Hand-over note after the visit to the schools' supplier

They want a training quadcopter kit: four rotors, a camera that tilts, and a light module that plugs in on top. Pupils build it in class, fly it from the school's tablets and then program it. Volume is 3,000 kits a year.

What they asked for:

- **Size:** it flies between desks. With the rotors turning it must stay within a 175 mm square. It must be no more than 55 mm high with the light module on, to fit their storage trays.
- **Mass:** no more than 110 g ready to fly, light module included.
- **Supply:** 3.7 V nominal, by the schools' rule for pupils' work. The battery is changed between flights without tools.
- **Flight:** at least 7 minutes of hover in still indoor air. It must hold its place over an ordinary floor without beacons in the room.
- **Charging:** from a USB type C plug (body 12.35 x 6.5 mm), full again by the next morning. Rooms are at 10 to 30 °C.
- **Camera:** it looks straight down, ahead or straight up. The direction is chosen before take-off and must stay put in flight. Pupils will push it past its end, so allow 25 N from a fingertip there.
- **Landings:** they will be bad. Allow 30 N upward on a single foot.
- **Collisions:** the rotors must cut out by themselves when it hits something, even if the pupil's program has hung.
- **Building:** no soldering, and one small screwdriver for every screw. A pupil must be able to replace a worn motor or a broken propeller.
- **Light module:** it comes off by hand, as other modules will follow.

Processes and suppliers are open.

---

**What hovering asks of 3.7 volts**

I aim for 100 g, so each rotor carries 25 g. The 175 mm square leaves room for small propellers only, and these must turn fast. With 60 mm propellers I estimate 21,100 rpm and 1.43 mN m a rotor.

Brushed coreless motors of 8.5 x 20 mm can do this without gears. They give 0.67 mN m per ampere and have 0.42 ohm, so hover takes 1.43 / 0.67 = 2.1 A each, or about 2.3 A with the motor's own friction. That is 2.3 x 0.42 + 1.48 V of back-EMF = 2.45 V, out of about 3.2 V left after the sag of cell, leads and drivers. The duty is then about 77 %.

The motor is rated at 1.6 mN m and peaks at 2.0. Thrust follows torque, so the peak would allow 2.0 / 1.43 = 1.40 times the weight. The cell ends it sooner: at about 1.36 times the weight each motor needs 3.1 x 0.42 + 1.73 = 3.0 V, all that the sag at full power leaves. With guards, at 110 g, only 1.36 / 1.1 = 1.24 times is left, and less as the cell empties. Whether that steadies the craft isn't shown; if a flight test says no, it needs a stronger motor and cell. Brushless motors would last longer, but each needs six transistors and three leads where a brushed one needs one transistor and two leads.

**How far apart the rotors stand**

The motors stand on a 90 mm square. The blades sweep 150 mm overall, and neighbouring circles clear each other by 30 mm. The brief's limit would allow 85 mm propellers on the same square. Their circles would cut about 2.5 mm into the canopy's front corners, and hover would take 1.43 x 85 / 60 = 2.0 mN m, more than the motor's rating. Even 65 mm propellers would take 1.43 x 1.1 x 65 / 60 = 1.70 mN m at the full 110 g, against the rated 1.6. The 60 mm ones take 1.43 x 1.1 = 1.57. Their blades pass over the shell's corners with more than 3 mm to spare.

Diagonal rotors turn the same way and neighbours turn against each other, so there are two clockwise and two anticlockwise propellers.

**The cell, and why it lies flat underneath**

Hover takes 4 x 2.3 x 0.77 = 7.1 A, plus about 0.5 A for the electronics. A 1,200 mAh cell lasts 1.2 / 7.6 x 60 = 9.5 minutes, or about 8 with 85 % used.

A round 18 x 65 mm cell is the obvious alternative. At about 45 g against 28 g it brings the craft to 117 g, over the limit. At the same ground clearance it also needs 9 mm more height, where 6 mm are left.

The flat 30 x 52 x 9 mm pouch slides in from the tail under a foam pad, and a sprung catch rises behind it. Its space is 10.2 mm high, so the cell can swell by 0.9 mm before it meets anything hard above. The plug is rated for 9 A and 15 A peak; four motors at 3.5 A take 14 A. Pulling this plug is the main switch.

**A frame that survives one foot**

The circuit board could serve as the frame. An arm of 1.6 mm board, 8 mm wide, would see about 260 MPa under the 30 N landing, and a cracked arm would take the controller with it. I use a separate frame in PA6-GF30 and keep the board on rubber grommets.

Each arm is two rails, 2.3 and 2.6 mm wide and 5 mm deep. The lever from the leg's axis to the rails' roots is longest in the front arms, about 29.5 mm, so the moment is 30 x 29.5 = 885 N mm. Over a section modulus of about 20 mm³ that is 44 MPa if the rails share evenly. The damp material carries about 100 MPa. PC-ABS, at about 55, would leave little for uneven sharing.

The motor stands 10 mm deep in the top of its leg, between three ribs that are 0.08 mm tight on the can. It can be pushed out from below. Its leads rise in a slit in the leg and lie in a groove under one rail. The groove ends before the arm's root, which stays whole.

**A camera set by finger**

A servo would add mass and a fifth drive, for a direction that is chosen before take-off. The holder instead turns on two pins in open forks, which the shell closes. An O-ring on each pin is squeezed between frame and shell and keeps the setting. A finger on each pin lands on the same ledge at 0 and at 180 degrees.

The worst push is 25 N at the plate's free edge: 25 x 8.4 = 210 N mm. Bending and twist together give about 53 MPa in the pins beside the plate, and near 59 if the finger pushes at the plate's corner. PC yields near 60; ABS, near 40, would not hold. If one stop lands first, it takes all the twist: 1.73 x 16 x 210 / (3.14 x 2.9³) = 76 MPa, and bending comes on top. The pins must be thicker before release.

**Sensing, radio and the stop**

An optical flow and range module looks down through the bay's floor and holds the place. The main board carries a Wi-Fi and Bluetooth processor, a motion sensor and one transistor per motor.

A blow latches the motion sensor's output, which shuts gates ahead of all four transistors without the processor. USB power shuts them too.

The charger gives 0.3 A: 1.2 / 0.3 = 4 hours plus the tail, under a 6 hour timer. A faster charge would heat the closed body more.

**A top that takes other modules**

The light module plugs into two rows of ten sockets, 2 mm pitch and 21 mm apart. They sit on an adapter board under the canopy's roof, which keeps the stack to 49.1 mm. Four hooks hold the canopy while a module is pulled off.

**Moulded pieces**

At 3,000 kits a year, the eight kinds of plastic piece and the mirrored propeller are injection moulded. Powder printing would leave rough blades and loose motor sockets. Most walls have 1 degree of draft; ribs, bores and the outsides of frame and bay have 0.6. Where the tool's halves shut on each other in windows and forks, I use 3 degrees.

Shell and bay are PC-ABS, with a V0 grade for the bay because it holds the cell. Canopy, camera holder and light cover are PC, and the module base is ABS. The propellers are PP, which fills 0.45 mm edges and bends in a crash.

**Leads and order of building**

Every lead that a pupil connects is plugged. The battery's pigtail is pinched in two slots in the tail, which take the pull. The camera's ribbon hangs in a loop under the pivot.

The board goes on the frame first. Motors, camera and flow module follow, then shell and bay. Four screws from below hold bay, frame and shell together. Canopy, light module, battery and propellers come last. All twelve screws are 1.6 mm with the same head. A propeller pulls off by hand. For a motor, the battery, propellers, light module, canopy, bay and shell come off to reach its plug.

**Check against the brief**

- Square with rotors turning, 175 mm: met, 150 mm.
- Height, 55 mm: met, 49.1 mm.
- Mass, 110 g: 100 g is the aim without guards; to be weighed with them and all parts on the boards.
- Supply, 3.7 V: met, one cell. It needs no tools to change, but the finger force on its catch and the strain at the tongue's root are to be worked out and tested.
- Hover, 7 minutes: about 8 by calculation without guards, but 7.0 at 110 g with them, which leaves no margin for lit lamps or lost thrust. The guards must come out lighter than 10 g; to be tested with them.
- Holding its place: to be tested on the schools' floors.
- Charging overnight at 10 to 30 °C: the plug's 12.35 x 6.5 mm body fits the tail's opening, 12.8 x 7 mm at its narrowest. About 4 hours plus the tail; to be tested at both temperatures.
- Camera directions: met, 0 to 180 degrees. Holding in flight: to be tested.
- 25 N at the camera's end: 53 to 59 MPa against about 60, almost no margin, and more than 76 if one stop lands first; to be tested with thicker pins.
- 30 N on one foot: 44 MPa with even sharing; to be tested.
- Cut-out on collision: to be tested, also with the processor halted.
- No soldering, one screwdriver: met.
- Motor and propeller replaced by a pupil: to be tested in class, above all the release of the canopy's hooks.
- Light module off by hand: to be tested, with the canopy's hooks.
- 3,000 a year: the processes suit it; not costed.

Several weak spots stay open, the first above all. The propellers have no guards, so only the cut-out and class rules protect fingers. Before release each rotor must get a guard that keeps them out of the blades, within the 175 mm square and the 110 g. This need is missed: the model has no guards. All four together may weigh 10 g. At 110 g hover takes 1.57 mN m of the rated 1.6 and about 4 x 2.5 x 0.82 + 0.5 = 8.7 A, so it lasts 1.2 / 8.7 x 60 x 0.85 = 7.0 minutes. Bars above and below the blades may therefore cost hardly any thrust. Their spacing and stiffness have to be worked out, and a fastening that still lets a pupil change propeller and motor; then the thrust has to be measured with the guards on. Hover uses 1.43 / 1.6 = 89 % of the motors' rated torque now and nearly all of it at 110 g, and brushes wear; if tests show a short life, a stronger motor is needed. The board is closed in and may reach about 75 °C in a 30 °C room, an estimate still to be tested, with vents to add if the cell gets too warm. The antenna lies about 8 mm from a motor, so radio range is to be tested in a full classroom, and the antenna moved if it falls short.

design.py (build123d, millimetres) builds the pieces and their assembly, and ends with product, the parts list, where each made piece names the folder of its shop programs. Its other words: bodies: what moves as one, the first standing still; joins: how the copies of a body hold; joints: a tree, each at 0 in the pose drawn; holds_by: the pair that keeps a setting, or hand, or load; stops: copies that meet at the end of a range; cables: drawn only; order: each copy with the way it comes from, and how far; show: about six seconds of the product at work; yearly: how many are made in a year; spec: the ratings, loads, sizes and flows of such a product; aside: pushed off its place meanwhile; drives: what moves each axis; balances: it walks, flies, swims or balances. Part 1 of 2:

FILE: design.py
"""Training quadcopter kit with four brushed rotors, a tilting camera and a plug-in light module.

The nose points to -y and the craft's left side to +x. Frame, shell, canopy and bay have their
origin on the floor, midway between the motors.
"""

from functools import cache
from math import acos, atan2, cos, degrees, hypot, radians, sin, tan

from build123d import *


DRAFT = 1  # degrees, on moulded walls
RIB_DRAFT = 0.6  # on rails, ribs, bosses and bores
SHUT_DRAFT = 3  # on the edges of windows and forks, where the mould's halves shut on each other
WALL, INSIDE_R = 1.5, 0.4  # wall of shell, canopy and bay; inside corners of canopy and frame
FAR = 100  # beyond every piece
ON_BASE = (Align.CENTER, Align.CENTER, Align.MIN)
HANGING = (Align.CENTER, Align.CENTER, Align.MAX)
SIDES = (1, -1)
CORNERS = [(1, -1), (-1, -1), (-1, 1), (1, 1)]  # front left, front right, rear right, rear left

# Screws for plastics, 1.6 mm, flat-ended
SCREW_D, SCREW_HEAD_D, SCREW_HEAD_H, SCREW_POINT = 1.6, 3, 1.3, 0.2
PILOT_D, CLEARANCE_D, BOSS_D = 1.25, 1.9, 3.6
BODY_SCREW, BOARD_SCREW, MODULE_SCREW = 10, 6, 5
BODY_SCREWS = [(side * x, y) for x, y in ((11, -28.6), (18, 14)) for side in SIDES]

# Coreless motor 8.5 x 20
MOTOR_D, MOTOR_L, MOTOR_NOSE_D, MOTOR_NOSE_H, MOTOR_CAP = 8.5, 20, 3, 0.3, 0.4
SHAFT_D, SHAFT_OUT, SHAFT_IN = 1, 6.5, 17
MOTOR_OFFSET, MOTOR_TOP = 45, 35
MOTOR_SEAT = MOTOR_TOP - MOTOR_L
MOTOR_AXES = [(sx * MOTOR_OFFSET, sy * MOTOR_OFFSET) for sx, sy in CORNERS]

# Outline that frame and shell share, on the +x side
NOTCH_X, NOTCH_Y, NOSE_Y = 7, -30, -46
PRONG_X = 11.7
BEAM_X, SHOULDER_Y, HIP_Y = 23.5, -22, 23
WAIST_X, WAIST_R = 19.5, 30
FLANK = (20.7, 28)
HORN_Y, HORN_OUT, HORN_IN = 40, 18.3, 15.3
TAIL_MID, TAIL_END = (10.8, 32), (3, 28)
NOTCH_R, PRONG_R, TIP_R, TAIL_R = 1.5, 2.2, 1, 6
WAIST_CENTRE = WAIST_X + WAIST_R
WAIST_Y = (WAIST_R**2 - (WAIST_CENTRE - BEAM_X) ** 2) ** 0.5

# Frame
BELLY, DECK = 20, 25
LEG_D, FOOT_D = 12, 9.5
SOCKET_D, SOCKET_LEAD = 8.9, 0.15  # at its mouth; clear of the can
GRIP_D, GRIP_W, GRIP_TOP, GRIP_LEAD = 8.42, 0.6, 24.4, 1.5  # three ribs in the socket, 0.08 tight on the can
LEG_BORE_TOP, LEG_BORE_FOOT = 6.8, 7.2  # passes the motor's plug
LEG_OPEN_AT, LEG_OPEN_TOP, LEG_OPEN_R = 2.7, 13, 2  # the leg's open inner side
RAIL, LEAD_RAIL = 2.3, 2.6
RAIL_ANGLE = 31  # the rail toward nose or tail, from x
LEAD_RAIL_ANGLE = degrees(  # the rail that runs out of the waist
    atan2(WAIST_CENTRE - MOTOR_OFFSET, MOTOR_OFFSET)
    + acos((WAIST_R + LEG_D / 2) / hypot(WAIST_CENTRE - MOTOR_OFFSET, MOTOR_OFFSET)))
ARM_ROOT_X, ARM_ROOT_R = 16, 2
SLOT_END_R, SLOT_R = 7.3, 1.5
SLOT_ROOTS = {-1: ((BEAM_X, SHOULDER_Y), (PRONG_X, NOSE_Y)), 1: ((BEAM_X, HIP_Y + 1), (HORN_OUT + 0.8, HORN_Y))}
GROOVE_W, GROOVE_H, GROOVE_START = 0.9, 1.9, 4.6  # takes the motor's leads
GROOVE_END, GROOVE_RAMP = 29, 8  # it runs out ahead of the arm's root, which stays whole
SLIT_W, LEAD_BAY_W, LEAD_BAY_END = 1.6, 1.8, 11  # the slit at its top
NIBS, NIB_R, NIB_GAP = (14, 20), 0.5, 0.6
FRAME_WALL, WAIST_WALL, FRAME_FLOOR = 1.8, 3, 21.3
BRACE_T, BRACE_TOP, BRACE_ANGLE = 2, 23.3, 45  # ribs on the floor, from the screws' seats
SEAT_D, SEAT_TOP, SPIGOT_Z, SPIGOT_PLAY = 5.6, 24.3, 23, 0.3  # seats of the shell's bosses
POST_D, POST_TOP = 4, 24  # carry the main board
PLUG_HOLE, PLUG_HOLE_AT = (4, 5, 1.2), (18, 21.5)  # passes a motor's plug
SERVICE_WINDOW = (18, -24, -8)  # width, from y, to y; the ribbon's latch and the flow plug are worked here
RIBBON_WINDOW = (14, -28)  # width, from y; passes the ribbon's end, 12.5 wide
FINGER_AT, FINGER = (6, -29), (3, 1.8)  # carry the flow module, on foam pads
GUIDE_T, GUIDE_Z, GUIDE_Y, GUIDE_FLARE = 1.1, 16, (-7.5, 7.5, 11.2), 0.9  # rails beside the battery
RAMP_H, RAMP_L = 0.3, 4  # shields the edge of the battery's pad, and leaves the cell room to swell
POWER_SLOT, POWER_SLOT_Z = 1.4, 23.1  # pinch the pigtail in the tail's wall
COAX_SLOT, COAX_ACROSS = 1, 2  # passes the antenna's lead
PORT_W, PORT_Y, PORT_Z = 13.4, 24, 24  # at the deck; takes the body of a USB type C plug, 12.35 x 6.5

# Top shell
SHELL_TOP, SHELL_EDGE = 32.5, 28  # heights of the flat and of the bevels' ends
SHELL_R, CREASE_R = 0.8, 2  # blends round the roof, and between its facets
FLAT_X, FLAT_Y, FLAT_END = 16.6, -32, 37  # where the bevels begin
HORN_TOP = 30.5
ROOM_R = 0.25  # under the roof
HATCH_W, HATCH_L = 22.6, 20
LOOP_W, LOOP_Y = 8, -21  # the hatch runs on here, for the slack of the adapter's lead
LIP_W, LIP_H, LIP_PLAY = 1, 1.2, 0.15  # locates the canopy

# Canopy
CANOPY_TOP, CANOPY_EAVE, CANOPY_FLAT_X = 42, 39, 13.5
CANOPY_PLAN = [(0, -27.8), (14.85, -18.7), (16.5, -15.7), (16.5, 11.2), (14.85, 14.2), (8, 18)]
FACET_Y = -23.3  # top edge of the prow's facet
HOOK_X, HOOK_T, HOOK_W, HOOK_PITCH = HATCH_W / 2 - 0.1, 1.4, 4, 10.4  # the width at the roof
HOOK_BARB, HOOK_LAND, HOOK_LEAD, HOOK_WINDOW = 0.8, 0.3, 1.5, 1.1  # the window at the barb
HOOK_RAMP = HOOK_BARB * tan(radians(15))  # takes up the tolerances
HOOK_CATCH = SHELL_TOP - WALL - HOOK_RAMP + 0.04

# Light module
MODULE_Y, MODULE_W, MODULE_R = -1.9, 26.5, 2.6
BASE_FOOT_W, BASE_FOOT_H, BASE_FLOOR, BASE_H = 23.8, 0.5, 1.4, 2.2
COVER_H, COVER_WALL, COVER_R = 4.9, 1.2, 0.6
LIGHT_W, LIGHT_R, THIN_BOARD, LIGHT_PLAY = 24.2, 1.6, 0.8, 0.4
LAMP_PITCH = 12
PEG_GRID, PEG_D, PEG_HOLE = (20, 15), 1.4, 1.6
MODULE_SCREW_PITCH, HEAD_HOLE_D, HEAD_SUNK = 18.4, 3.4, 0.4
ROW_PITCH, PIN_PITCH, PINS = 21, 2, 10  # two strips of 2 mm pitch
PIN_W, PIN_HOLE, PIN_OUT, PIN_TAIL = 0.5, 0.8, 4, 2.8
STRIP_W, HEADER_H, STRIP_H, STRIP_PLAY = 2, 2, 4.3, 0.4
LIGHT_Z = CANOPY_TOP + BASE_FLOOR
SPRUE_ROOM_D, WELL_H, WELL_SLOPE = 4, 0.6, 60  # a well in the canopy and holes in the base clear each other's sprue stubs
CANOPY_GATE = 5.5  # ahead of the module's middle, where the base is fed

# Adapter board
ADAPTER_W, ADAPTER_L, ADAPTER_WAIST, ADAPTER_WAIST_L = 22, 24.4, 18.8, 15.6
ADAPTER_SCREWS = [(side * 6, -3) for side in SIDES]
ADAPTER_TOP = LIGHT_Z - HEADER_H - STRIP_H
ADAPTER_Z = ADAPTER_TOP - THIN_BOARD

# Main board
BOARD_W, BOARD_L, BOARD_T, BOARD_R, BOARD_Z = 31, 52, 1, 1, 25
EAR_X, EAR_Y = 16.5, 16.4  # its corners stand out for the motors' sockets
BOARD_GRID = (25, 20)
GROMMET_D, GROMMET_HOLE, GROMMET_BORE, GROMMET_FLANGE, GROMMET_SQUEEZE = 4.5, 3, 2.2, 1, 0.2
SLEEVE_BORE, SLEEVE_L = 1.7, BOARD_T + 2 * GROMMET_FLANGE - GROMMET_SQUEEZE  # the screw tightens on it
RADIO_Y = -15.6
ANTENNA, ANTENNA_BACK = (15, 4, 0.2), 19  # inside the front right arm's slot, about 8 from the motor and 10 from the board

# Sockets as width, depth, height, and their plugs as width, height, length inside and outside
# Their housings only, without contacts and solder tabs
MOTOR_SOCKET, MOTOR_PLUG = (4.25, 4.2, 3.4), (3.2, 2.4, 2.6, 1.6)  # PicoBlade, 1.25 mm pitch
FLOW_SOCKET, FLOW_PLUG = (6, 4.25, 2.9), (5, 1.9, 3, 2)  # JST SH, 4 poles
LINK_SOCKET, LINK_PLUG = (8, 4.25, 2.9), (7, 1.9, 3, 2)  # JST SH, 6 poles
POWER_SOCKET, POWER_PLUG = (7, 8.5, 3.4), (5.8, 2.4, 4.5, 5)  # BT2.0
POWER_PITCH, POWER_PAD_Y, POWER_Z = 4.2, 15.7, 18.8  # the battery's socket hangs on two leads, behind the tail
RIBBON_SOCKET = (15.3, 5.6, 2)  # 24 ways, 0.5 mm pitch
KEY_W, KEY_H, PLUG_GRIP = 0.8, 0.25, 0.02
MOTOR_MOUTH = (EAR_X, 21)
FLOW_MOUTH_Y, LINK_MOUTH_Y, ADAPTER_MOUTH_Y, POWER_MOUTH_Y, RIBBON_MOUTH_Y = -9.8, 8, 0.8, 41.5, -21.5

# Lower bay
BAY_Z, BAY_FLOOR_T = 8.3, 1.5
BAY_FLOOR = BAY_Z + BAY_FLOOR_T
BAY_WAIST_X, BAY_WAIST_R, BAY_FROM, BAY_TO = 18.3, 39, -7.9, 16.8
BAY_NOSE = [(6.8, -34), (13.4, -31.7), (14.9, -24.3), (13, -22)]
BAY_STEP, BAY_STEP_R = [(13, -9.6), (17.3, -8.6)], 4  # the floor's edge under the front plugs
BAY_SILL = 13  # the front wall is low behind the camera
RIB_T = 1.2
TUBE_D, TUBE_BORE, TUBE_FLOOR = 5.3, 3.5, 1.5
TONGUE_W, TONGUE_T, TONGUE_FROM, TONGUE_TAPER = 12, 2.2, 2, 3  # its thickness runs on under the floor
CATCH_H, CATCH_LAND, CATCH_LEAD, CATCH_PLAY = 1.8, 0.6, 3, 0.6

# Battery and what lies on it
BATTERY, BATTERY_R, BATTERY_Y, BATTERY_PLAY = (30, 52, 9), 1.5, -21.8, 0.3
BATTERY_END = BATTERY_Y + BATTERY[1]
INSULATOR, INSULATOR_Y = (24, 17, 0.2), -13
PAD, PAD_Y = (18, 12, 1.5), 3
SHEET_R, FOAM_SQUEEZE = 1, 0.5

# Optical flow module
FLOW, FLOW_Y, FLOW_Z, FLOW_PLAY = (15, 9, 0.8), -28, 12.8, 0.3
FLOW_LENS, FLOW_LENS_X, RANGER, RANGER_X = (5.5, 3.2), -2.4, (2.5, 4.9, 1.6), 3.2
FLOW_WINDOW, FLOW_SOCKET_Y, FLOW_PAD = (12, 6.4), 2.4, (3, 4, 1.5)

# Camera and its holder
PIVOT_Y, PIVOT_Z = -38.8, 23.2
PLATE_W, PLATE_L, PLATE_TOP, PLATE_T, PLATE_R = 11.8, 8.4, -1.3, 1.4, 0.5
HUB_D, HUB_SLOPE, HUB_BLEND = 3, 50, 2.5
PIN_D, STUB_D, PIN_END, PIN_PLAY, PIN_END_PLAY = 2.9, 2.2, 12.8, 0.3, 0.4
STOP_X, STOP_W, STOP_T, STOP_R = 9.9, 1.8, 2.6, 3.4  # the finger that ends the range
RING_X, RING_BORE, RING_CORD, RING_SEAT_D, RING_SEAT_W = 11.9, 2, 1, 3.7, 1.4
LEDGE_Z, LEDGE_Y = PIVOT_Z - STOP_T / 2, -33
CAMERA_W, CAMERA_H, CAMERA_Y, CAMERA_RECESS, LENS_D, LENS_H = 8, 2.4, -3.8, 0.3, 7.6, 2.4

# Propeller
PROP_Z, PROP_HUB_D, PROP_HUB_H, PROP_DOME = 36, 4.6, 6.8, 4.3
PROP_TOP_D = 1.8  # the flat where the sprue is cut off
PROP_BORE, PROP_GRIP = 1.06, 0.91  # three flats in the bore are crushed by the 1 mm shaft
BLADE_EDGE, BLADE_CAMBER = 0.45, 0.03  # the thinnest blades that fill in clarified PP
BLADE = [  # radius, chord, blade angle, thickness, trailing edge behind the axis
    (1.2, 3, 32, 1.3, 1.3), (3.7, 5.2, 32, 1.2, 2.4), (7.4, 7.1, 31, 1.05, 3.3), (11.1, 7.6, 28, 1, 3.4),
    (15.7, 7.2, 23, 0.95, 3), (20.3, 6.3, 19, 0.9, 2.7), (24.9, 5, 16, 0.85, 2.4), (28.6, 3.7, 15, 0.8, 2.1),
    (30, 2.4, 15, 0.75, 1.9)]  # about 44 mm pitch


def drafted(outline, z0, z1, angle=DRAFT):
    """The outline at height z0, drawn to z1 and narrowing on the way."""
    way = (0, 0, 1 if z1 > z0 else -1)
    with BuildPart() as prism:
        for face in outline.faces():
            with BuildPart() as one:
                extrude(Pos(0, 0, z0) * face, amount=abs(z1 - z0), dir=way)
                draft(one.faces().sort_by(Axis.Z)[1:-1], Plane((0, 0, z0), z_dir=way), angle)
    return prism.part


def taper(d, z0, z1, angle=RIB_DRAFT):
    """A boss or bore of diameter d at height z0 that narrows toward z1."""
    with BuildPart() as cone:
        with Locations(Plane((0, 0, z0), z_dir=(0, 0, 1 if z1 > z0 else -1))):
            Cone(d / 2, d / 2 - abs(z1 - z0) * tan(radians(angle)), abs(z1 - z0), align=ON_BASE)
    return cone.part


def oblong(x0, x1, y0, y1, radius=0):
    with BuildSketch() as outline:
        with Locations(((x0 + x1) / 2, (y0 + y1) / 2)):
            Rectangle(abs(x1 - x0), abs(y1 - y0))
        if radius:
            fillet(outline.vertices(), radius)
    return outline.sketch


def symmetric(half):
    """The corners of a whole outline from those on its +x side."""
    return half + [(-x, y) for x, y in reversed(half) if x]


def corners_at(outline, *points):
    """The outline's corners nearest to these points and to their mirror images."""
    return [outline.vertices().sort_by_distance((side * x, y, 0))[0] for x, y in points for side in SIDES]


def inset(outline, by, radius=0):
    """The outline drawn in by so much, with its outer corners rounded."""
    with BuildSketch() as smaller:
        add(outline)
        offset(amount=-by - radius, kind=Kind.ARC)
        if radius:
            offset(amount=radius, kind=Kind.ARC)
    return smaller.sketch


def bevel(start, end, sunk=0):
    """The plane through two points of a side or front view; its normal looks up and out."""
    along = (Vector(end) - Vector(start)).normalized()
    normal = (Vector(0, 0, 1) - along * along.Z).normalized()
    return Plane(Vector(start) - normal * sunk, z_dir=normal)


@cache
def body_outline():
    with BuildSketch() as outline:
        with BuildLine():
            Polyline((0, NOTCH_Y), (NOTCH_X, NOTCH_Y), (NOTCH_X, NOSE_Y), (PRONG_X, NOSE_Y),
                     (BEAM_X, SHOULDER_Y), (BEAM_X, -WAIST_Y))
            ThreePointArc((BEAM_X, -WAIST_Y), (WAIST_X, 0), (BEAM_X, WAIST_Y))
            Polyline((BEAM_X, WAIST_Y), (BEAM_X, HIP_Y), FLANK, (HORN_OUT, HORN_Y), (HORN_IN, HORN_Y))
            ThreePointArc((HORN_IN, HORN_Y), TAIL_MID, TAIL_END)
            Line(TAIL_END, (0, TAIL_END[1]))
            mirror(about=Plane.YZ)
        make_face()
        fillet(corners_at(outline, (NOTCH_X, NOTCH_Y)), NOTCH_R)
        fillet(corners_at(outline, (NOTCH_X, NOSE_Y)), PRONG_R)
        fillet(corners_at(outline, TAIL_END), TAIL_R)
        fillet(corners_at(outline, (PRONG_X, NOSE_Y), (HORN_OUT, HORN_Y), (HORN_IN, HORN_Y)), TIP_R)
    return outline.sketch


# ---------------------------------------------------------------- frame

def on_rail(angle, across, back):
    """A point of the rear left arm: across from the leg's axis, and back along a rail of that angle."""
    a = radians(angle)
    return (MOTOR_OFFSET - across * sin(a) - back * cos(a), MOTOR_OFFSET + across * cos(a) - back * sin(a))


ARM_LENGTH = (on_rail(RAIL_ANGLE, LEG_D / 2, 0)[0] - ARM_ROOT_X) / cos(radians(RAIL_ANGLE))
WAIST_END = (WAIST_CENTRE - WAIST_R * sin(radians(LEAD_RAIL_ANGLE)), WAIST_R * cos(radians(LEAD_RAIL_ANGLE)))
GROOVE_ACROSS = (LEAD_RAIL - LEG_D) / 2


def frame_outline():
    with BuildSketch() as outline:
        with BuildLine():
            root = on_rail(RAIL_ANGLE, LEG_D / 2, ARM_LENGTH)
            inner, outer = on_rail(LEAD_RAIL_ANGLE, -LEG_D / 2, 0), on_rail(RAIL_ANGLE, LEG_D / 2, 0)
            RadiusArc((BEAM_X, WAIST_Y), WAIST_END, WAIST_R)
            Line(WAIST_END, inner)
            ThreePointArc(inner, on_rail(45, 0, -LEG_D / 2), outer)
            Polyline(outer, root, (ARM_ROOT_X, HIP_Y), (BEAM_X, WAIST_Y))
        make_face()
        mirror(about=Plane.YZ)
        mirror(about=Plane.XZ)
        add(body_outline())
        crotch = on_rail(RAIL_ANGLE, LEG_D / 2, ARM_LENGTH - ARM_ROOT_R)
        fillet(corners_at(outline, crotch, (crotch[0], -crotch[1])), ARM_ROOT_R)
    return outline.sketch


def arm_slots(end):
    """The slots of the two front (-1) or rear (1) arms."""
    (x0, y0), (x1, y1) = SLOT_ROOTS[end]
    rails = [on_rail(LEAD_RAIL_ANGLE, LEAD_RAIL - LEG_D / 2, back) for back in (ARM_LENGTH + SLOT_END_R, 0)]
    rails += [on_rail(RAIL_ANGLE, LEG_D / 2 - RAIL, back) for back in (0, ARM_LENGTH + SLOT_END_R)]
    with BuildSketch() as slot:
        Polygon(*[(x, end * y) for x, y in rails], align=None)
        split(bisect_by=Plane((x0, y0, 0), z_dir=(end * (y1 - y0), end * (x0 - x1), 0)))
        with Locations((MOTOR_OFFSET, end * MOTOR_OFFSET)):
            Circle(SLOT_END_R, mode=Mode.SUBTRACT)
        fillet(slot.vertices(), SLOT_R)
        mirror(about=Plane.YZ)
    return slot.sketch


def lead_grooves():
    """Under each arm: a bay beside the leg, then a straight groove along the rail, with nibs that pinch the leads."""
    outer, far = GROOVE_ACROSS - GROOVE_W / 2, LEAD_BAY_END
    ramp = [(*on_rail(LEAD_RAIL_ANGLE, GROOVE_ACROSS, back), z)
            for back, z in ((GROOVE_END - GROOVE_RAMP, BELLY + GROOVE_H), (GROOVE_END, BELLY))]
    with BuildPart() as grooves:
        with BuildSketch(Plane.XY.offset(BELLY)):
            with Locations(on_rail(LEAD_RAIL_ANGLE, GROOVE_ACROSS, (far + GROOVE_END) / 2)):
                Rectangle(GROOVE_END - far + 2, GROOVE_W, rotation=LEAD_RAIL_ANGLE)
            Polygon(on_rail(45, LEAD_BAY_W / 2, GROOVE_START), on_rail(45, LEAD_BAY_W / 2, far), on_rail(LEAD_RAIL_ANGLE, outer, far),
                    on_rail(LEAD_RAIL_ANGLE, outer, GROOVE_START), align=None)
            with Locations((MOTOR_OFFSET, MOTOR_OFFSET)):
                Circle(LEG_D / 2, mode=Mode.SUBTRACT)
            with Locations(*[on_rail(LEAD_RAIL_ANGLE, GROOVE_ACROSS + side * (NIB_GAP / 2 + NIB_R), back)
                             for back in NIBS for side in SIDES]):
                Circle(NIB_R, mode=Mode.SUBTRACT)
        extrude(amount=GROOVE_H, dir=(0, 0, 1))
        split(bisect_by=bevel(*ramp), keep=Keep.BOTTOM)
        mirror(about=Plane.YZ)
        mirror(about=Plane.XZ)
    return grooves.part


def lead_slits():
    """In each leg's inner side, where the leads rise along the can. They widen downward, and reach through the socket's ledge."""
    slit = drafted(oblong(LEG_BORE_TOP / 2, LEG_D / 2 + 1, -SLIT_W / 2, SLIT_W / 2), BELLY + GROOVE_H, LEG_OPEN_TOP - 1, -SHUT_DRAFT)
    with BuildPart() as slits:
        with PolarLocations(hypot(MOTOR_OFFSET, MOTOR_OFFSET), 4, 45):
            add(slit, rotation=(0, 0, 180))
    return slits.part


def leg():
    """A leg below its arm, with its open side toward +x."""
    top_d = LEG_D - 2 * (DECK - BELLY) * tan(radians(RIB_DRAFT))
    lean = LEG_OPEN_TOP * tan(radians(DRAFT))
    with BuildPart() as tube:
        Cone(FOOT_D / 2, top_d / 2, BELLY, align=ON_BASE)
        Cone(LEG_BORE_FOOT / 2, LEG_BORE_TOP / 2, MOTOR_SEAT, align=ON_BASE, mode=Mode.SUBTRACT)
        with BuildSketch(Plane.XZ) as opening:
            Polygon((LEG_OPEN_AT, 0), (LEG_D, 0), (LEG_D, MOTOR_SEAT + LEG_OPEN_R), (LEG_D / 2 - 1, LEG_OPEN_TOP),
                    (LEG_OPEN_AT + lean, LEG_OPEN_TOP), align=None)
            fillet(opening.vertices().sort_by_distance((LEG_D / 2 - 1, LEG_OPEN_TOP, 0))[0], LEG_OPEN_R)
        extrude(amount=LEG_D, both=True, mode=Mode.SUBTRACT)
    return tube.part


def motor_bore():
    """The can's rim stands on the floor; it is pressed between three straight ribs, and the leads' slit lies toward +x."""
    r, foot = SOCKET_D / 2, MOTOR_SEAT - 1
    with BuildPart() as rib:
        with BuildSketch(Plane.XZ):
            Polygon((GRIP_D / 2, foot), (r + 0.1, foot), (r + 0.1, GRIP_TOP), (GRIP_D / 2, GRIP_TOP - GRIP_LEAD), align=None)
        extrude(amount=GRIP_W / 2, both=True)
    with BuildPart() as bore:
        add(taper(SOCKET_D, DECK, MOTOR_SEAT))
        with Locations((0, 0, DECK)):
            Cone(r - SOCKET_LEAD, r + SOCKET_LEAD, 2 * SOCKET_LEAD, align=HANGING)
        with PolarLocations(0, 3, 60):
            add(rib.part, mode=Mode.SUBTRACT)
    return bore.part


def braces():
    """Ribs that tie each front screw's seat to its arm and to the nose's wall, and the rear seats to their arms and each other."""
    (x, front), (rear_x, rear) = BODY_SCREWS[::2]
    with BuildSketch() as nose:
        with Locations((x, front)):
            Rectangle(BEAM_X, BRACE_T, rotation=-BRACE_ANGLE, align=(Align.MIN, Align.CENTER))
        add(oblong(NOTCH_X, x, front - BRACE_T, front + BRACE_T / 2))
        mirror(about=Plane.YZ)
    with BuildSketch() as tail:
        with Locations((0, rear)):
            Rectangle(2 * rear_x, BRACE_T)
            with GridLocations(2 * rear_x + SEAT_D, 0, 2, 1):
                Rectangle(SEAT_D + BRACE_T, SEAT_D + BRACE_T / 2)
    with BuildPart() as ribs:
        add(drafted(nose.sketch, FRAME_FLOOR, SEAT_TOP))
        add(drafted(tail.sketch, FRAME_FLOOR, BRACE_TOP))
    return ribs.part


def pin_forks():
    """The camera's pins lie in these. Their flanks open upward, and they run out into the nose's notch."""
    r, lean, mouth = (PIN_D + PIN_PLAY) / 2, radians(SHUT_DRAFT), NOTCH_X - 0.5
    flank = [(r * cos(lean), -r * sin(lean)), (r / cos(lean) + (DECK - PIVOT_Z) * tan(lean), DECK - PIVOT_Z)]
    with BuildPart() as forks:
        with BuildSketch(Plane.YZ):
            with Locations((PIVOT_Y, PIVOT_Z)):
                Circle(r)
                Polygon(*symmetric(flank), align=None)
        extrude(amount=PIN_END + PIN_END_PLAY)
        split(bisect_by=Plane((mouth, 0, DECK), z_dir=(cos(lean), 0, sin(lean))))
        mirror(about=Plane.YZ)
    return forks.part


@cache
def frame_pockets():
    """All that is sunk into the frame from above."""
    with BuildSketch() as plan:
        add(inset(body_outline(), FRAME_WALL, 0.8))
        with GridLocations(2 * WAIST_CENTRE, 0, 2, 1):  # the waist carries the arms' rails on
            Circle(WAIST_R + WAIST_WALL, mode=Mode.SUBTRACT)
    with BuildPart() as pockets:
        add(drafted(plan.sketch, DECK, FRAME_FLOOR))
        fillet(pockets.edges().group_by(Axis.Z)[0], INSIDE_R)
        extrude(Pos(0, 0, LEDGE_Z) * oblong(-FAR, FAR, -FAR, LEDGE_Y), amount=-DECK, mode=Mode.SUBTRACT)
        add(braces(), mode=Mode.SUBTRACT)
        with Locations(*BODY_SCREWS):
            add(taper(SEAT_D, FRAME_FLOOR, SEAT_TOP), mode=Mode.SUBTRACT)
            add(taper(BOSS_D + SPIGOT_PLAY, DECK, SPIGOT_Z))
        add(drafted(oblong(-PORT_W / 2, PORT_W / 2, PORT_Y, TAIL_MID[1]), DECK, PORT_Z, SHUT_DRAFT))
        with BuildSketch(Plane.XZ.offset(-PORT_Y)):
            with Locations(*[(side * POWER_PITCH / 2, POWER_SLOT_Z) for side in SIDES]):
                Circle(POWER_SLOT / 2)
                Rectangle(POWER_SLOT, PORT_Z - POWER_SLOT_Z, align=(Align.CENTER, Align.MIN))
        extrude(amount=PORT_Y - TAIL_MID[1])
        with Locations(Rot(0, 0, 180) * Pos(*on_rail(RAIL_ANGLE, COAX_ACROSS, ARM_LENGTH), DECK)):
            Box(4 * FRAME_WALL, COAX_SLOT, COAX_SLOT, rotation=(0, 0, RAIL_ANGLE), align=HANGING)
        add(pin_forks())
        for side in SIDES:  # seats for the camera's friction rings
            with BuildSketch(Plane.YZ.offset(side * RING_X)):
                with Locations((PIVOT_Y, PIVOT_Z)):
                    Circle(RING_SEAT_D / 2)
                    Rectangle(RING_SEAT_D, RING_SEAT_D, align=(Align.CENTER, Align.MIN))
            extrude(amount=RING_SEAT_W / 2, both=True)
        with PolarLocations(hypot(MOTOR_OFFSET, MOTOR_OFFSET), 4, 45):
            add(motor_bore(), rotation=(0, 0, 180))
    return pockets.part


def battery_guides():
    """Two rails under the belly, which open toward the screw tubes at the bay's mouth."""
    x, (front, knee, mouth) = BATTERY[0] / 2 + BATTERY_PLAY, GUIDE_Y
    with BuildSketch() as rails:
        Polygon((x, front), (x + GUIDE_T, front), (x + GUIDE_T, knee), (x + GUIDE_T + GUIDE_FLARE, mouth),
                (x + GUIDE_FLARE, mouth), (x, knee), align=None)
        mirror(about=Plane.YZ)
    return drafted(rails.sketch, BELLY, GUIDE_Z, RIB_DRAFT)


def make_frame():
    with BuildPart() as frame:
        add(drafted(frame_outline(), DECK, BELLY, RIB_DRAFT))
        for end in SIDES:
            add(drafted(arm_slots(end), DECK, BELLY, -RIB_DRAFT), mode=Mode.SUBTRACT)
        with PolarLocations(hypot(MOTOR_OFFSET, MOTOR_OFFSET), 4, 45):
            add(leg(), rotation=(0, 0, 180))
        add(frame_pockets(), mode=Mode.SUBTRACT)
        with Locations(*BODY_SCREWS):
            Hole(CLEARANCE_D / 2)
        with GridLocations(*BOARD_GRID, 2, 2):
            add(taper(POST_D, FRAME_FLOOR, POST_TOP))
            Hole(PILOT_D / 2)
        with BuildSketch(Plane.XY.offset(BELLY)):
            with GridLocations(2 * PLUG_HOLE_AT[0], 2 * PLUG_HOLE_AT[1], 2, 2):
                RectangleRounded(*PLUG_HOLE)
            add(oblong(-SERVICE_WINDOW[0] / 2, SERVICE_WINDOW[0] / 2, *SERVICE_WINDOW[1:], 2))
            add(oblong(-RIBBON_WINDOW[0] / 2, RIBBON_WINDOW[0] / 2, RIBBON_WINDOW[1], SERVICE_WINDOW[2], 1))
        extrude(amount=FRAME_FLOOR - BELLY, mode=Mode.SUBTRACT)
        add(lead_slits(), mode=Mode.SUBTRACT)
        add(lead_grooves(), mode=Mode.SUBTRACT)
        with Locations(*[(side * FINGER_AT[0], FINGER_AT[1]) for side in SIDES]):
            add(drafted(oblong(*[side * size / 2 for size in FINGER for side in SIDES], 0.5), BELLY,
                        FLOW_Z + FLOW[2] + FLOW_PAD[2] - FOAM_SQUEEZE, RIB_DRAFT))
        add(battery_guides())
        with BuildSketch(Plane.YZ):
            crest = PAD_Y + PAD[1] / 2 + BATTERY_PLAY
            Polygon((crest, BELLY), (crest, BELLY - RAMP_H), (crest + CATCH_LAND, BELLY - RAMP_H), (crest + RAMP_L, BELLY), align=None)
        extrude(amount=PAD[0] / 2, both=True)
    return frame.part


# ---------------------------------------------------------------- shell and canopy

def shell_form(wall=0):
    """The shell's outside or, with a wall, the room in it."""
    with BuildPart() as form:
        add(drafted(inset(body_outline(), wall, 0.5) if wall else body_outline(), DECK, SHELL_TOP - wall))
        split(bisect_by=bevel((0, FLAT_Y, SHELL_TOP), (0, NOSE_Y, SHELL_EDGE), wall), keep=Keep.BOTTOM)
        split(bisect_by=bevel((0, FLAT_END, SHELL_TOP), (0, HORN_Y, HORN_TOP), wall), keep=Keep.BOTTOM)
        for side in SIDES:
            split(bisect_by=bevel((side * FLAT_X, 0, SHELL_TOP), (side * BEAM_X, 0, SHELL_EDGE), wall), keep=Keep.BOTTOM)
    return form.part


def roof_faces(form):
    return form.faces().filter_by(lambda face: face.normal_at().Z > 0.5)


def roof_edges(form, shared_by=1):
    """The edges where the roof meets the walls or, shared by two of its faces, its creases."""
    roof = roof_faces(form)
    return roof.edges().filter_by(lambda edge: sum(edge in face.edges() for face in roof) == shared_by)


def shell_room():
    with BuildPart() as room:
        add(shell_form(WALL))
        fillet(roof_edges(room), ROOM_R)
    return room.part


def usb_port():
    return drafted(oblong(-PORT_W / 2, PORT_W / 2, PORT_Y, TAIL_MID[1]), DECK, SHELL_TOP - WALL, SHUT_DRAFT)


def canopy_outline(wall=0):
    with BuildSketch() as outline:
        Polygon(*symmetric(CANOPY_PLAN), align=None)
        if wall:
            offset(amount=-wall, kind=Kind.INTERSECTION)
    return outline.sketch


def make_top_shell():
    with BuildPart() as shell:
        add(shell_form())
        roof = roof_faces(shell)
        fillet(roof_edges(shell, 2), CREASE_R)
        fillet(roof_edges(shell), SHELL_R)
        add(shell_room(), mode=Mode.SUBTRACT)
        with BuildPart():  # bosses, and ribs that press on the camera's friction rings
            with Locations(*BODY_SCREWS):
                add(taper(BOSS_D + 2 * (SHELL_TOP - SPIGOT_Z) * tan(radians(RIB_DRAFT)) - 0.05, SHELL_TOP, SPIGOT_Z))
            for side in SIDES:
                rib = oblong(side * (RING_X - RING_SEAT_W / 2), side * FAR, PIVOT_Y - RIB_T / 2, PIVOT_Y + RIB_T / 2)
                add(drafted(rib & inset(body_outline(), WALL / 2), PIVOT_Z + RING_SEAT_D / 2, SHELL_TOP, -RIB_DRAFT))
            for plane in roof:
                split(bisect_by=Plane(plane).offset(-WALL / 2), keep=Keep.BOTTOM)
        with Locations((0, PIVOT_Y, DECK)):  # lugs that close the frame's forks
            with GridLocations(2 * NOTCH_X + WALL, 0, 2, 1):
                Box(WALL, PIN_D, DECK - PIVOT_Z - (PIN_D + PIN_PLAY) / 2, align=HANGING)
        with BuildPart(mode=Mode.SUBTRACT):  # the bosses are cored up to the roof
            with Locations(*BODY_SCREWS):
                add(taper(PILOT_D + 0.05, SPIGOT_Z, SHELL_TOP))
            for plane in roof:
                split(bisect_by=Plane(plane).offset(-0.8 * WALL), keep=Keep.BOTTOM)
        with BuildSketch(Plane.XY.offset(SHELL_TOP)):
            add(canopy_outline(WALL + LIP_PLAY))
            add(canopy_outline(WALL + LIP_PLAY + LIP_W), mode=Mode.SUBTRACT)
        extrude(amount=LIP_H)
        with BuildSketch(Plane.XY.offset(SHELL_TOP)):
            with Locations((0, MODULE_Y)):
                RectangleRounded(HATCH_W, HATCH_L, 1.5)
            add(oblong(-LOOP_W / 2, LOOP_W / 2, LOOP_Y, MODULE_Y, 1))
        extrude(amount=-WALL, mode=Mode.SUBTRACT)
        add(usb_port(), mode=Mode.SUBTRACT)
    return shell.part


def canopy_form(wall=0):
    """The canopy's outside or, with a wall, the room in it."""
    eave_x = max(x for x, y in CANOPY_PLAN)
    with BuildPart() as form:
        add(drafted(canopy_outline(wall), SHELL_TOP, CANOPY_TOP - wall))
        split(bisect_by=bevel((0, FACET_Y, CANOPY_TOP), (0, CANOPY_PLAN[0][1], SHELL_TOP + 0.5), wall), keep=Keep.BOTTOM)
        for side in SIDES:
            split(bisect_by=bevel((side * CANOPY_FLAT_X, 0, CANOPY_TOP), (side * eave_x, 0, CANOPY_EAVE), wall), keep=Keep.BOTTOM)
    return form.part


def hook_blade(profile):
    """A side view drawn out to the width of a hook, which narrows downward."""
    with BuildPart() as blade:
        with BuildSketch(Plane.XZ):
            Polygon(*profile, align=None)
        extrude(amount=HOOK_W / 2, both=True)
        draft(blade.faces().filter_by(Axis.Y), Plane((0, 0, CANOPY_TOP), z_dir=(0, 0, -1)), SHUT_DRAFT)
    return blade.part


HOOK_LEAN = (CANOPY_TOP - HOOK_CATCH) * tan(radians(RIB_DRAFT))
HOOK_PLACES = [Location((0, MODULE_Y + end * HOOK_PITCH / 2, 0), (0, 0, turn)) for end in SIDES for turn in (0, 180)]


def hook_windows():
    """The room above each barb, which runs out through the roof under the light module."""
    lean = (CANOPY_TOP - HOOK_CATCH) * tan(radians(SHUT_DRAFT))
    with BuildPart() as windows:
        with Locations(*HOOK_PLACES):
            add(hook_blade([(HOOK_X, HOOK_CATCH + HOOK_RAMP), (HOOK_X + HOOK_BARB, HOOK_CATCH),
                            (HOOK_X + HOOK_WINDOW, HOOK_CATCH), (HOOK_X + HOOK_WINDOW + lean, CANOPY_TOP),
                            (HOOK_X - HOOK_LEAN, CANOPY_TOP)]))
    return windows.part


def strip_slots():
    with BuildSketch() as slots:
        with GridLocations(0, ROW_PITCH, 1, 2):
            Rectangle(PINS * PIN_PITCH + STRIP_PLAY, STRIP_W + STRIP_PLAY)
    return slots.sketch


def roof_well(wall=0):
    """The shallow dish under the light module or, with a wall, the swelling behind it."""
    rim = SPRUE_ROOM_D + 2 * (WELL_H * tan(radians(WELL_SLOPE)) + wall * tan(radians(90 - WELL_SLOPE) / 2))
    return taper(rim, CANOPY_TOP - wall, CANOPY_TOP - wall - WELL_H, WELL_SLOPE)


def make_canopy():
    tip = HOOK_CATCH - HOOK_LAND - HOOK_LEAD
    with BuildPart() as canopy:
        add(canopy_form())
        with BuildPart(mode=Mode.SUBTRACT) as room:
            add(canopy_form(WALL))
            fillet(room.edges().filter_by(lambda edge: edge.center().Z > SHELL_TOP + 0.01), INSIDE_R)
        with Locations(*HOOK_PLACES):
            add(hook_blade([(HOOK_X - HOOK_T + HOOK_LEAN, tip), (HOOK_X - 0.1, tip), (HOOK_X + HOOK_BARB, tip + HOOK_LEAD),
                            (HOOK_X + HOOK_BARB, HOOK_CATCH), (HOOK_X, HOOK_CATCH + HOOK_RAMP), (HOOK_X - HOOK_LEAN, CANOPY_TOP),
                            (HOOK_X - HOOK_T - HOOK_LEAN, CANOPY_TOP)]))
        add(hook_windows(), mode=Mode.SUBTRACT)
        with Locations((0, MODULE_Y, 0)):
            add(roof_well(WALL))
            add(roof_well(), mode=Mode.SUBTRACT)
            with Locations(*ADAPTER_SCREWS):
                add(taper(BOSS_D, CANOPY_TOP - WALL, ADAPTER_TOP))
                Hole(PILOT_D / 2)
        with BuildSketch(Plane((0, MODULE_Y, CANOPY_TOP))):
            add(strip_slots())
            with GridLocations(MODULE_SCREW_PITCH, 0, 2, 1):
                Circle(HEAD_HOLE_D / 2)  # the module's screw heads sit here
        extrude(amount=-WALL, mode=Mode.SUBTRACT)
    return canopy.part


# ---------------------------------------------------------------- lower bay

def bay_side(y, inside=0):
    """The point of the bay's hollow flank at y."""
    return (BAY_WAIST_X + BAY_WAIST_R - ((BAY_WAIST_R + inside) ** 2 - y**2) ** 0.5, y)


def bay_bores():
    """The wells in which the body screws lie."""
    with BuildPart() as bores:
        with Locations(*BODY_SCREWS):
            add(taper(TUBE_BORE, BAY_Z, BELLY - TUBE_FLOOR))
    return bores.part


def make_lower_bay():
    catch_y, tongue_z = BATTERY_END + CATCH_PLAY, BAY_FLOOR - TONGUE_T
    tongue_end = catch_y + CATCH_LAND + CATCH_LEAD
    pocket_y = FLOW[1] / 2 + FLOW_PLAY
    with BuildSketch() as floor:
        with BuildLine():
            Polyline((0, BAY_NOSE[0][1]), *BAY_NOSE, *BAY_STEP, bay_side(BAY_FROM))
            ThreePointArc(bay_side(BAY_FROM), bay_side(0), bay_side(BAY_TO))
            Polyline(bay_side(BAY_TO), (TONGUE_W / 2, BAY_TO), (TONGUE_W / 2, tongue_end), (0, tongue_end))
            mirror(about=Plane.YZ)
        make_face()
        fillet(corners_at(floor, BAY_STEP[0], (TONGUE_W / 2, BAY_TO)), BAY_STEP_R)
    with BuildSketch() as flanks:
        with BuildLine():
            ThreePointArc(bay_side(BAY_FROM), bay_side(0), bay_side(BAY_TO))
            Line(bay_side(BAY_TO), bay_side(BAY_TO, WALL))
            ThreePointArc(bay_side(BAY_TO, WALL), bay_side(0, WALL), bay_side(BAY_FROM, WALL))
            Line(bay_side(BAY_FROM, WALL), bay_side(BAY_FROM))
        make_face()
        mirror(about=Plane.YZ)
    with BuildSketch() as nose:
        Polygon(*symmetric(BAY_NOSE), align=None)
    with BuildPart() as bay:
        add(drafted(nose.sketch, BAY_Z, BELLY, RIB_DRAFT))
        add(drafted(inset(nose.sketch, RIB_T, 0.5), BAY_FLOOR, BELLY, -RIB_DRAFT), mode=Mode.SUBTRACT)
        add(drafted(oblong(-NOTCH_X, NOTCH_X, NOSE_Y, FLOW_Y), BAY_SILL, BELLY), mode=Mode.SUBTRACT)
        add(drafted(flanks.sketch, BAY_Z, BELLY, RIB_DRAFT))
        add(drafted(floor.sketch, BAY_Z, BAY_FLOOR, RIB_DRAFT))
        with BuildSketch(Plane.YZ):
            Polygon((TONGUE_FROM, BAY_Z), (TONGUE_FROM + TONGUE_TAPER, tongue_z), (tongue_end - 0.1, tongue_z), (tongue_end, BAY_Z), align=None)
        extrude(amount=TONGUE_W / 2, both=True)
        for side in SIDES:  # ledges that press the flow module against its pads
            add(drafted(oblong(side * FLOW_WINDOW[0] / 2, side * (FLOW_WINDOW[0] / 2 + RIB_T), FLOW_Y - pocket_y - 0.5,
                               FLOW_Y + pocket_y + 0.5), BAY_FLOOR, FLOW_Z, RIB_DRAFT))
        with Locations(*BODY_SCREWS):
            add(taper(TUBE_D, BAY_FLOOR, BELLY))
            Hole(CLEARANCE_D / 2)
        add(bay_bores(), mode=Mode.SUBTRACT)
        with BuildSketch(Plane.YZ):  # the battery's catch
            Polygon((catch_y, BAY_FLOOR), (tongue_end - 0.1, BAY_FLOOR), (catch_y + CATCH_LAND, BAY_FLOOR + CATCH_H),
                    (catch_y, BAY_FLOOR + CATCH_H), align=None)
        extrude(amount=TONGUE_W / 2 - 0.5, both=True)
        with BuildSketch(Plane((0, FLOW_Y, BAY_Z))):
            RectangleRounded(*FLOW_WINDOW, 1.5)
        extrude(amount=BAY_FLOOR_T, mode=Mode.SUBTRACT)
    return bay.part


# ---------------------------------------------------------------- camera holder

def make_camera_holder():
    """The pivot is the x axis; the camera hangs under the plate."""
    under, r, slope = PLATE_TOP - PLATE_T, HUB_D / 2, radians(HUB_SLOPE)
    crest = (-r * sin(slope), r * cos(slope))
    foot = (crest[0] - (crest[1] - PLATE_TOP) / tan(slope), PLATE_TOP)
    with BuildPart() as holder:
        with BuildSketch(Plane.YZ) as side_view:
            with BuildLine():
                Polyline(crest, foot, (-PLATE_L, PLATE_TOP), (-PLATE_L, under), (r, under), (r, 0))
                ThreePointArc((r, 0), (0, r), crest)
            make_face()
            fillet(side_view.vertices().sort_by_distance(foot)[0], HUB_BLEND)
            fillet(side_view.vertices().sort_by_distance((-PLATE_L, PLATE_TOP, 0))[0], PLATE_R)
        extrude(amount=PLATE_W / 2, both=True)
        with BuildSketch(Plane.YZ):
            Circle(PIN_D / 2)
        extrude(amount=STOP_X + STOP_W / 2, both=True)
        with BuildSketch(Plane.YZ):
            Circle(STUB_D / 2)
        extrude(amount=PIN_END, both=True)
        chamfer([face.edges()[0] for face in holder.faces().filter_by(Axis.X) if abs(face.center().X) > PIN_END - 0.01], 0.3)
        with Locations(*[(side * STOP_X, 0, 0) for side in SIDES]):
            Box(STOP_W, STOP_R, STOP_T, align=(Align.CENTER, Align.MAX, Align.CENTER))
        with Locations((0, CAMERA_Y, under)):
            Box(CAMERA_W + 0.2, CAMERA_W + 0.2, CAMERA_RECESS, align=ON_BASE, mode=Mode.SUBTRACT)
    return holder.part


# ---------------------------------------------------------------- light module

def make_module_base():
    with BuildPart() as base:
        with BuildSketch():
            RectangleRounded(BASE_FOOT_W + 1.2, BASE_FOOT_W + 1.2, MODULE_R - 0.7)
        extrude(amount=BASE_FOOT_H)
        add(drafted(oblong(*[side * MODULE_W / 2 for side in SIDES * 2], MODULE_R), BASE_H, BASE_FOOT_H))
        with BuildSketch(Plane.XY.offset(BASE_FLOOR)):
            RectangleRounded(LIGHT_W + LIGHT_PLAY, LIGHT_W + LIGHT_PLAY, LIGHT_R)
        extrude(amount=THIN_BOARD, mode=Mode.SUBTRACT)
        extrude(strip_slots(), amount=BASE_FLOOR, mode=Mode.SUBTRACT)
        with GridLocations(0, 2 * CANOPY_GATE, 1, 2):  # two, as the module fits either way round
            Hole(SPRUE_ROOM_D / 2)
        with GridLocations(*PEG_GRID, 2, 2):
            Hole(PEG_HOLE / 2)
        with GridLocations(MODULE_SCREW_PITCH, 0, 2, 1):
            Hole(CLEARANCE_D / 2)
            Cylinder(HEAD_HOLE_D / 2, HEAD_SUNK, align=ON_BASE, mode=Mode.SUBTRACT)
    return base.part


def cover_form(wall=0):
    half = MODULE_W / 2 - wall
    with BuildPart() as form:
        add(drafted(oblong(-half, half, -half, half, MODULE_R - wall), 0, COVER_H - wall))
        fillet(form.edges().group_by(Axis.Z)[-1], COVER_R - wall / 4)
    return form.part


def make_module_cover():
    ceiling = COVER_H - COVER_WALL
    with BuildPart() as cover:
        add(cover_form())
        add(cover_form(COVER_WALL), mode=Mode.SUBTRACT)
        with GridLocations(*PEG_GRID, 2, 2):
            add(taper(PEG_D, ceiling, -BASE_FLOOR))
        with GridLocations(MODULE_SCREW_PITCH, 0, 2, 1):
            add(taper(BOSS_D - 0.4, ceiling, 0))
            Cylinder(PILOT_D / 2, ceiling, align=ON_BASE, mode=Mode.SUBTRACT)
    return cover.part


# ---------------------------------------------------------------- propellers

def blade_line(row, hand):
    """Trailing edge, crown and leading edge of a blade's mean line; hand 1 turns anticlockwise."""
    radius, chord, angle, _, behind = row
    run, rise = chord * cos(radians(angle)), chord * sin(radians(angle))
    return [Vector(radius, hand * (part * run - behind), BLADE_EDGE + part * rise + crown * chord)
            for part, crown in ((0, 0), (0.5, BLADE_CAMBER), (1, 0))]


def blade_section(row, hand):
    line = blade_line(row, hand)
    halves = [Vector(0, 0, t / 2) for t in (BLADE_EDGE, row[3], BLADE_EDGE)]
    upper, lower = ([point + half * side for point, half in zip(line, halves)] for side in SIDES)
    with BuildLine() as section:
        Spline(*upper)
        Line(upper[2], lower[2])
        Spline(*reversed(lower))
        Line(lower[0], upper[0])
    return Face(section.wire())


def propeller(hand):
    r, shoulder = PROP_HUB_D / 2, PROP_HUB_H - PROP_DOME
    with BuildPart() as blade:
        loft([blade_section(row, hand) for row in BLADE])
    with BuildPart() as prop:
        with BuildSketch(Plane.XZ):
            with BuildLine():
                Polyline((PROP_TOP_D / 2, PROP_HUB_H), (0, PROP_HUB_H), (0, 0), (r, 0), (r, shoulder))
                Bezier((r, shoulder), (r, PROP_HUB_H - 1), (PROP_TOP_D / 2, PROP_HUB_H))
            make_face()
        revolve(axis=Axis.Z)
        with PolarLocations(0, 2):
            add(blade.part)
        with BuildSketch():
            Circle(PROP_BORE / 2)
            RegularPolygon(PROP_GRIP / 2, 3, major_radius=False, mode=Mode.INTERSECT)
        extrude(amount=MOTOR_TOP + SHAFT_OUT - PROP_Z, mode=Mode.SUBTRACT)
        Cone(PROP_BORE / 2 + 0.3, PROP_GRIP / 2 - 0.05, 0.4, align=ON_BASE, mode=Mode.SUBTRACT)
    return prop.part


def make_propeller_cw():
    return propeller(-1)


def make_propeller_ccw():
    return propeller(1)


# ---------------------------------------------------------------- boards and sheets

def pin_holes():
    with BuildSketch() as holes:
        with GridLocations(PIN_PITCH, ROW_PITCH, PINS, 2):
            Circle(PIN_HOLE / 2)
    return holes.sketch


def make_main_board():
    with BuildPart() as board:
        with BuildSketch() as outline:
            Rectangle(2 * EAR_X, BOARD_L)
            with GridLocations(2 * BOARD_W, 0, 2, 1):
                RectangleRounded(BOARD_W, 2 * EAR_Y, EAR_X - BOARD_W / 2, mode=Mode.SUBTRACT)
            fillet(corners_at(outline, (EAR_X, BOARD_L / 2), (EAR_X, -BOARD_L / 2)), BOARD_R)
            with GridLocations(*BOARD_GRID, 2, 2):
                Circle(GROMMET_HOLE / 2, mode=Mode.SUBTRACT)
        extrude(amount=BOARD_T)
    return board.part


def make_adapter_board():
    with BuildPart() as board:
        with BuildSketch() as outline:
            Rectangle(ADAPTER_W, ADAPTER_L)
            with GridLocations(2 * ADAPTER_W, 0, 2, 1):  # room for the canopy's hooks
                Rectangle(2 * ADAPTER_W - ADAPTER_WAIST, ADAPTER_WAIST_L, mode=Mode.SUBTRACT)
            fillet(outline.vertices(), 0.7)
            with Locations(*ADAPTER_SCREWS):
                Circle(CLEARANCE_D / 2, mode=Mode.SUBTRACT)
            add(pin_holes(), mode=Mode.SUBTRACT)
        extrude(amount=THIN_BOARD)
    return board.part

def make_light_board():
    with BuildPart() as board:
        with BuildSketch():
            RectangleRounded(LIGHT_W, LIGHT_W, LIGHT_R)
            with GridLocations(*PEG_GRID, 2, 2):
                Circle(PEG_HOLE / 2, mode=Mode.SUBTRACT)
            with GridLocations(MODULE_SCREW_PITCH, 0, 2, 1):
                Circle(CLEARANCE_D / 2, mode=Mode.SUBTRACT)
            add(pin_holes(), mode=Mode.SUBTRACT)
        extrude(amount=THIN_BOARD)
    return board.part


def sheet(width, length, thickness):
    with BuildPart() as blank:
        with BuildSketch():
            RectangleRounded(width, length, SHEET_R)
        extrude(amount=thickness)
    return blank.part


def make_insulator():
    return sheet(*INSULATOR)


def make_battery_pad():
    return sheet(*PAD)


def make_flow_pad():
    return sheet(*FLOW_PAD)


# ---------------------------------------------------------------- bought pieces

def motor_can():
    with BuildPart() as can:
        Cylinder(MOTOR_D / 2, MOTOR_L, align=HANGING)
        fillet(can.edges().group_by(Axis.Z)[-1], 0.4)
        Cylinder(MOTOR_NOSE_D / 2, MOTOR_NOSE_H, align=ON_BASE)  # the front bearing
        with Locations((0, 0, -MOTOR_L)):
            Cylinder(MOTOR_D / 2 - 0.5, MOTOR_CAP, align=ON_BASE, mode=Mode.SUBTRACT)  # the brush cap lies inside the rim
        with Locations((0, 0, MOTOR_NOSE_H)):
            Hole(SHAFT_D / 2 + 0.03, MOTOR_NOSE_H + SHAFT_IN + 0.05)
    return can.part


def motor_shaft():
    with BuildPart() as shaft:
        with Locations((0, 0, SHAFT_OUT)):
            Cylinder(SHAFT_D / 2, SHAFT_OUT + SHAFT_IN, align=HANGING)
        chamfer(shaft.edges().group_by(Axis.Z)[-1], 0.1)
    return shaft.part


def make_motor_can_cw():
    return motor_can()


def make_motor_can_ccw():
    return motor_can()


def make_motor_shaft_cw():
    return motor_shaft()


def make_motor_shaft_ccw():
    return motor_shaft()


def make_battery():
    with BuildPart() as battery:
        Box(*BATTERY, align=(Align.CENTER, Align.MIN, Align.MIN))
        fillet(battery.edges().filter_by(Axis.Y), BATTERY_R)
        chamfer(battery.faces().sort_by(Axis.Y)[0].edges(), 0.6)
    return battery.part


def make_camera():
    with BuildPart() as camera:
        Box(CAMERA_W, CAMERA_W, CAMERA_H, align=HANGING)
        Cylinder(LENS_D / 2, CAMERA_H + LENS_H, align=HANGING)
        chamfer(camera.edges().group_by(Axis.Z)[0], 0.3)
        with Locations((0, 0, -CAMERA_H - LENS_H)):
            Cone(LENS_D / 3, LENS_D / 8, 0.6, align=ON_BASE, mode=Mode.SUBTRACT)
    return camera.part


def plug_nose(plug, tight=0):
    """A plug's keyed section, across x and z."""
    with BuildSketch() as nose:
        Rectangle(plug[0] - 2 * tight, plug[1] - 2 * tight)
        with Locations((0, plug[1] / 2)):
            Rectangle(KEY_W, 2 * KEY_H)
    return nose.sketch


def board_socket(size, plug):
    """It stands on z = 0, with its mouth at y = 0 toward -y."""
    with BuildPart() as socket:
        Box(*size, align=(Align.CENTER, Align.MIN, Align.MIN))
        extrude(Plane.XZ * Pos(0, size[2] / 2) * plug_nose(plug, PLUG_GRIP), amount=-plug[2], mode=Mode.SUBTRACT)
    return socket.part


def lead_plug(size, plug):
    """As it sits in its socket."""
    with BuildPart() as housing:
        extrude(Plane.XZ * Pos(0, size[2] / 2) * plug_nose(plug), amount=-plug[2])
        with Locations((0, 0, size[2] / 2)):
            Box(size[0], plug[3], plug[1] + 2 * KEY_H, align=(Align.CENTER, Align.MAX, Align.CENTER))
    return housing.part


def make_motor_socket():
    return board_socket(MOTOR_SOCKET, MOTOR_PLUG)


def make_motor_plug():
    return lead_plug(MOTOR_SOCKET, MOTOR_PLUG)


def make_flow_socket():
    return board_socket(FLOW_SOCKET, FLOW_PLUG)


def make_flow_plug():
    return lead_plug(FLOW_SOCKET, FLOW_PLUG)


def make_link_socket():
    return board_socket(LINK_SOCKET, LINK_PLUG)


def make_link_plug():
    return lead_plug(LINK_SOCKET, LINK_PLUG)


def make_battery_socket():
    return board_socket(POWER_SOCKET, POWER_PLUG)


def make_battery_plug():
    return lead_plug(POWER_SOCKET, POWER_PLUG)


def make_ribbon_socket():
    with BuildPart() as socket:
        Box(*RIBBON_SOCKET, align=(Align.CENTER, Align.MIN, Align.MIN))
        with Locations((0, 0, RIBBON_SOCKET[2] / 2)):
            Box(RIBBON_SOCKET[0] - 2.6, RIBBON_SOCKET[1], 0.3, mode=Mode.SUBTRACT)
    return socket.part


FLOW_MOUTH = Location((0, FLOW_SOCKET_Y - FLOW_SOCKET[2] / 2, FLOW[2] + FLOW_SOCKET[1]), (-90, 0, 0))


def make_flow_module():
    with BuildPart() as module:
        Box(*FLOW, align=ON_BASE)
        with Locations((FLOW_LENS_X, 0, 0)):
            Cylinder(FLOW_LENS[0] / 2, FLOW_LENS[1], align=HANGING)
        with Locations((RANGER_X, 0, 0)):
            Box(*RANGER, align=HANGING)
        with Locations(FLOW_MOUTH):
            add(make_flow_socket())
    return module.part


def make_antenna():
    with BuildPart() as film:
        Box(*ANTENNA, align=HANGING)
    return film.part


def make_pin_header():
    """The bar hangs under z = 0, the underside of its board."""
    with BuildPart() as header:
        Box(PINS * PIN_PITCH, STRIP_W, HEADER_H, align=HANGING)
        with Locations((0, 0, PIN_TAIL)):
            with GridLocations(PIN_PITCH, 0, PINS, 1):
                Box(PIN_W, PIN_W, PIN_TAIL + HEADER_H + PIN_OUT, align=HANGING)
    return header.part


def make_socket_strip():
    with BuildPart() as strip:
        Box(PINS * PIN_PITCH, STRIP_W, STRIP_H, align=ON_BASE)
        with GridLocations(PIN_PITCH, 0, PINS, 1):
            Box(PIN_W / 2, PIN_W, PIN_TAIL, align=HANGING)
            with Locations((0, 0, STRIP_H)):
                Box(PIN_W - 2 * PLUG_GRIP, PIN_W - 2 * PLUG_GRIP, PIN_OUT, align=HANGING, mode=Mode.SUBTRACT)  # the contact springs
    return strip.part


def make_grommet():
    with BuildPart() as grommet:
        with Locations((0, 0, -GROMMET_FLANGE), (0, 0, BOARD_T)):
            Cylinder(GROMMET_D / 2, GROMMET_FLANGE, align=ON_BASE)
        fillet(grommet.edges().filter_by(GeomType.CIRCLE), 0.3)
        Cylinder(GROMMET_HOLE / 2, BOARD_T, align=ON_BASE)
        Hole(GROMMET_BORE / 2)
    return grommet.part


def make_grommet_sleeve():
    with BuildPart() as sleeve:
        Cylinder(GROMMET_BORE / 2, SLEEVE_L, align=ON_BASE)
        Hole(SLEEVE_BORE / 2)
    return sleeve.part


def make_friction_ring():
    with BuildPart() as ring:
        Torus((RING_BORE + RING_CORD) / 2, RING_CORD / 2)
    return ring.part


def screw(length):
    with BuildPart() as pan:
        Cylinder(SCREW_HEAD_D / 2, SCREW_HEAD_H, align=ON_BASE)
        fillet(pan.edges().group_by(Axis.Z)[-1], 0.5)
        Cylinder(SCREW_D / 2, length - SCREW_POINT, align=HANGING)
        with Locations((0, 0, -length)):
            Cone(SCREW_D / 2 - SCREW_POINT, SCREW_D / 2, SCREW_POINT, align=ON_BASE)
        with PolarLocations(0, 2, angular_range=180):
            with Locations((0, 0, SCREW_HEAD_H)):
                Box(SCREW_D, 0.4, 0.7, align=HANGING, mode=Mode.SUBTRACT)
    return pan.part


def make_body_screw():
    return screw(BODY_SCREW)


def make_board_screw():
    return screw(BOARD_SCREW)


def make_module_screw():
    return screw(MODULE_SCREW)


# ---------------------------------------------------------------- places

FLIP = Rot(0, 180, 0)
PIVOT = Pos(0, PIVOT_Y, PIVOT_Z)
BOARD_POSTS = [(sx * BOARD_GRID[0] / 2, sy * BOARD_GRID[1] / 2) for sx, sy in CORNERS]
MOTOR_MOUTHS = [Pos(sx * MOTOR_MOUTH[0], sy * MOTOR_MOUTH[1], BOARD_Z + BOARD_T) * Rot(0, 0, sx * 90) for sx, sy in CORNERS]
FLOW_PLACE = Pos(0, FLOW_Y, FLOW_Z)
FLOW_MOUTHS = [Pos(0, FLOW_MOUTH_Y, BOARD_Z) * FLIP, FLOW_PLACE * FLOW_MOUTH]
LINK_MOUTHS = [Pos(0, LINK_MOUTH_Y, BOARD_Z + BOARD_T), Pos(0, ADAPTER_MOUTH_Y, ADAPTER_Z) * FLIP]
POWER_MOUTH = Pos(0, POWER_MOUTH_Y, POWER_Z - POWER_SOCKET[2] / 2) * Rot(0, 0, 180)
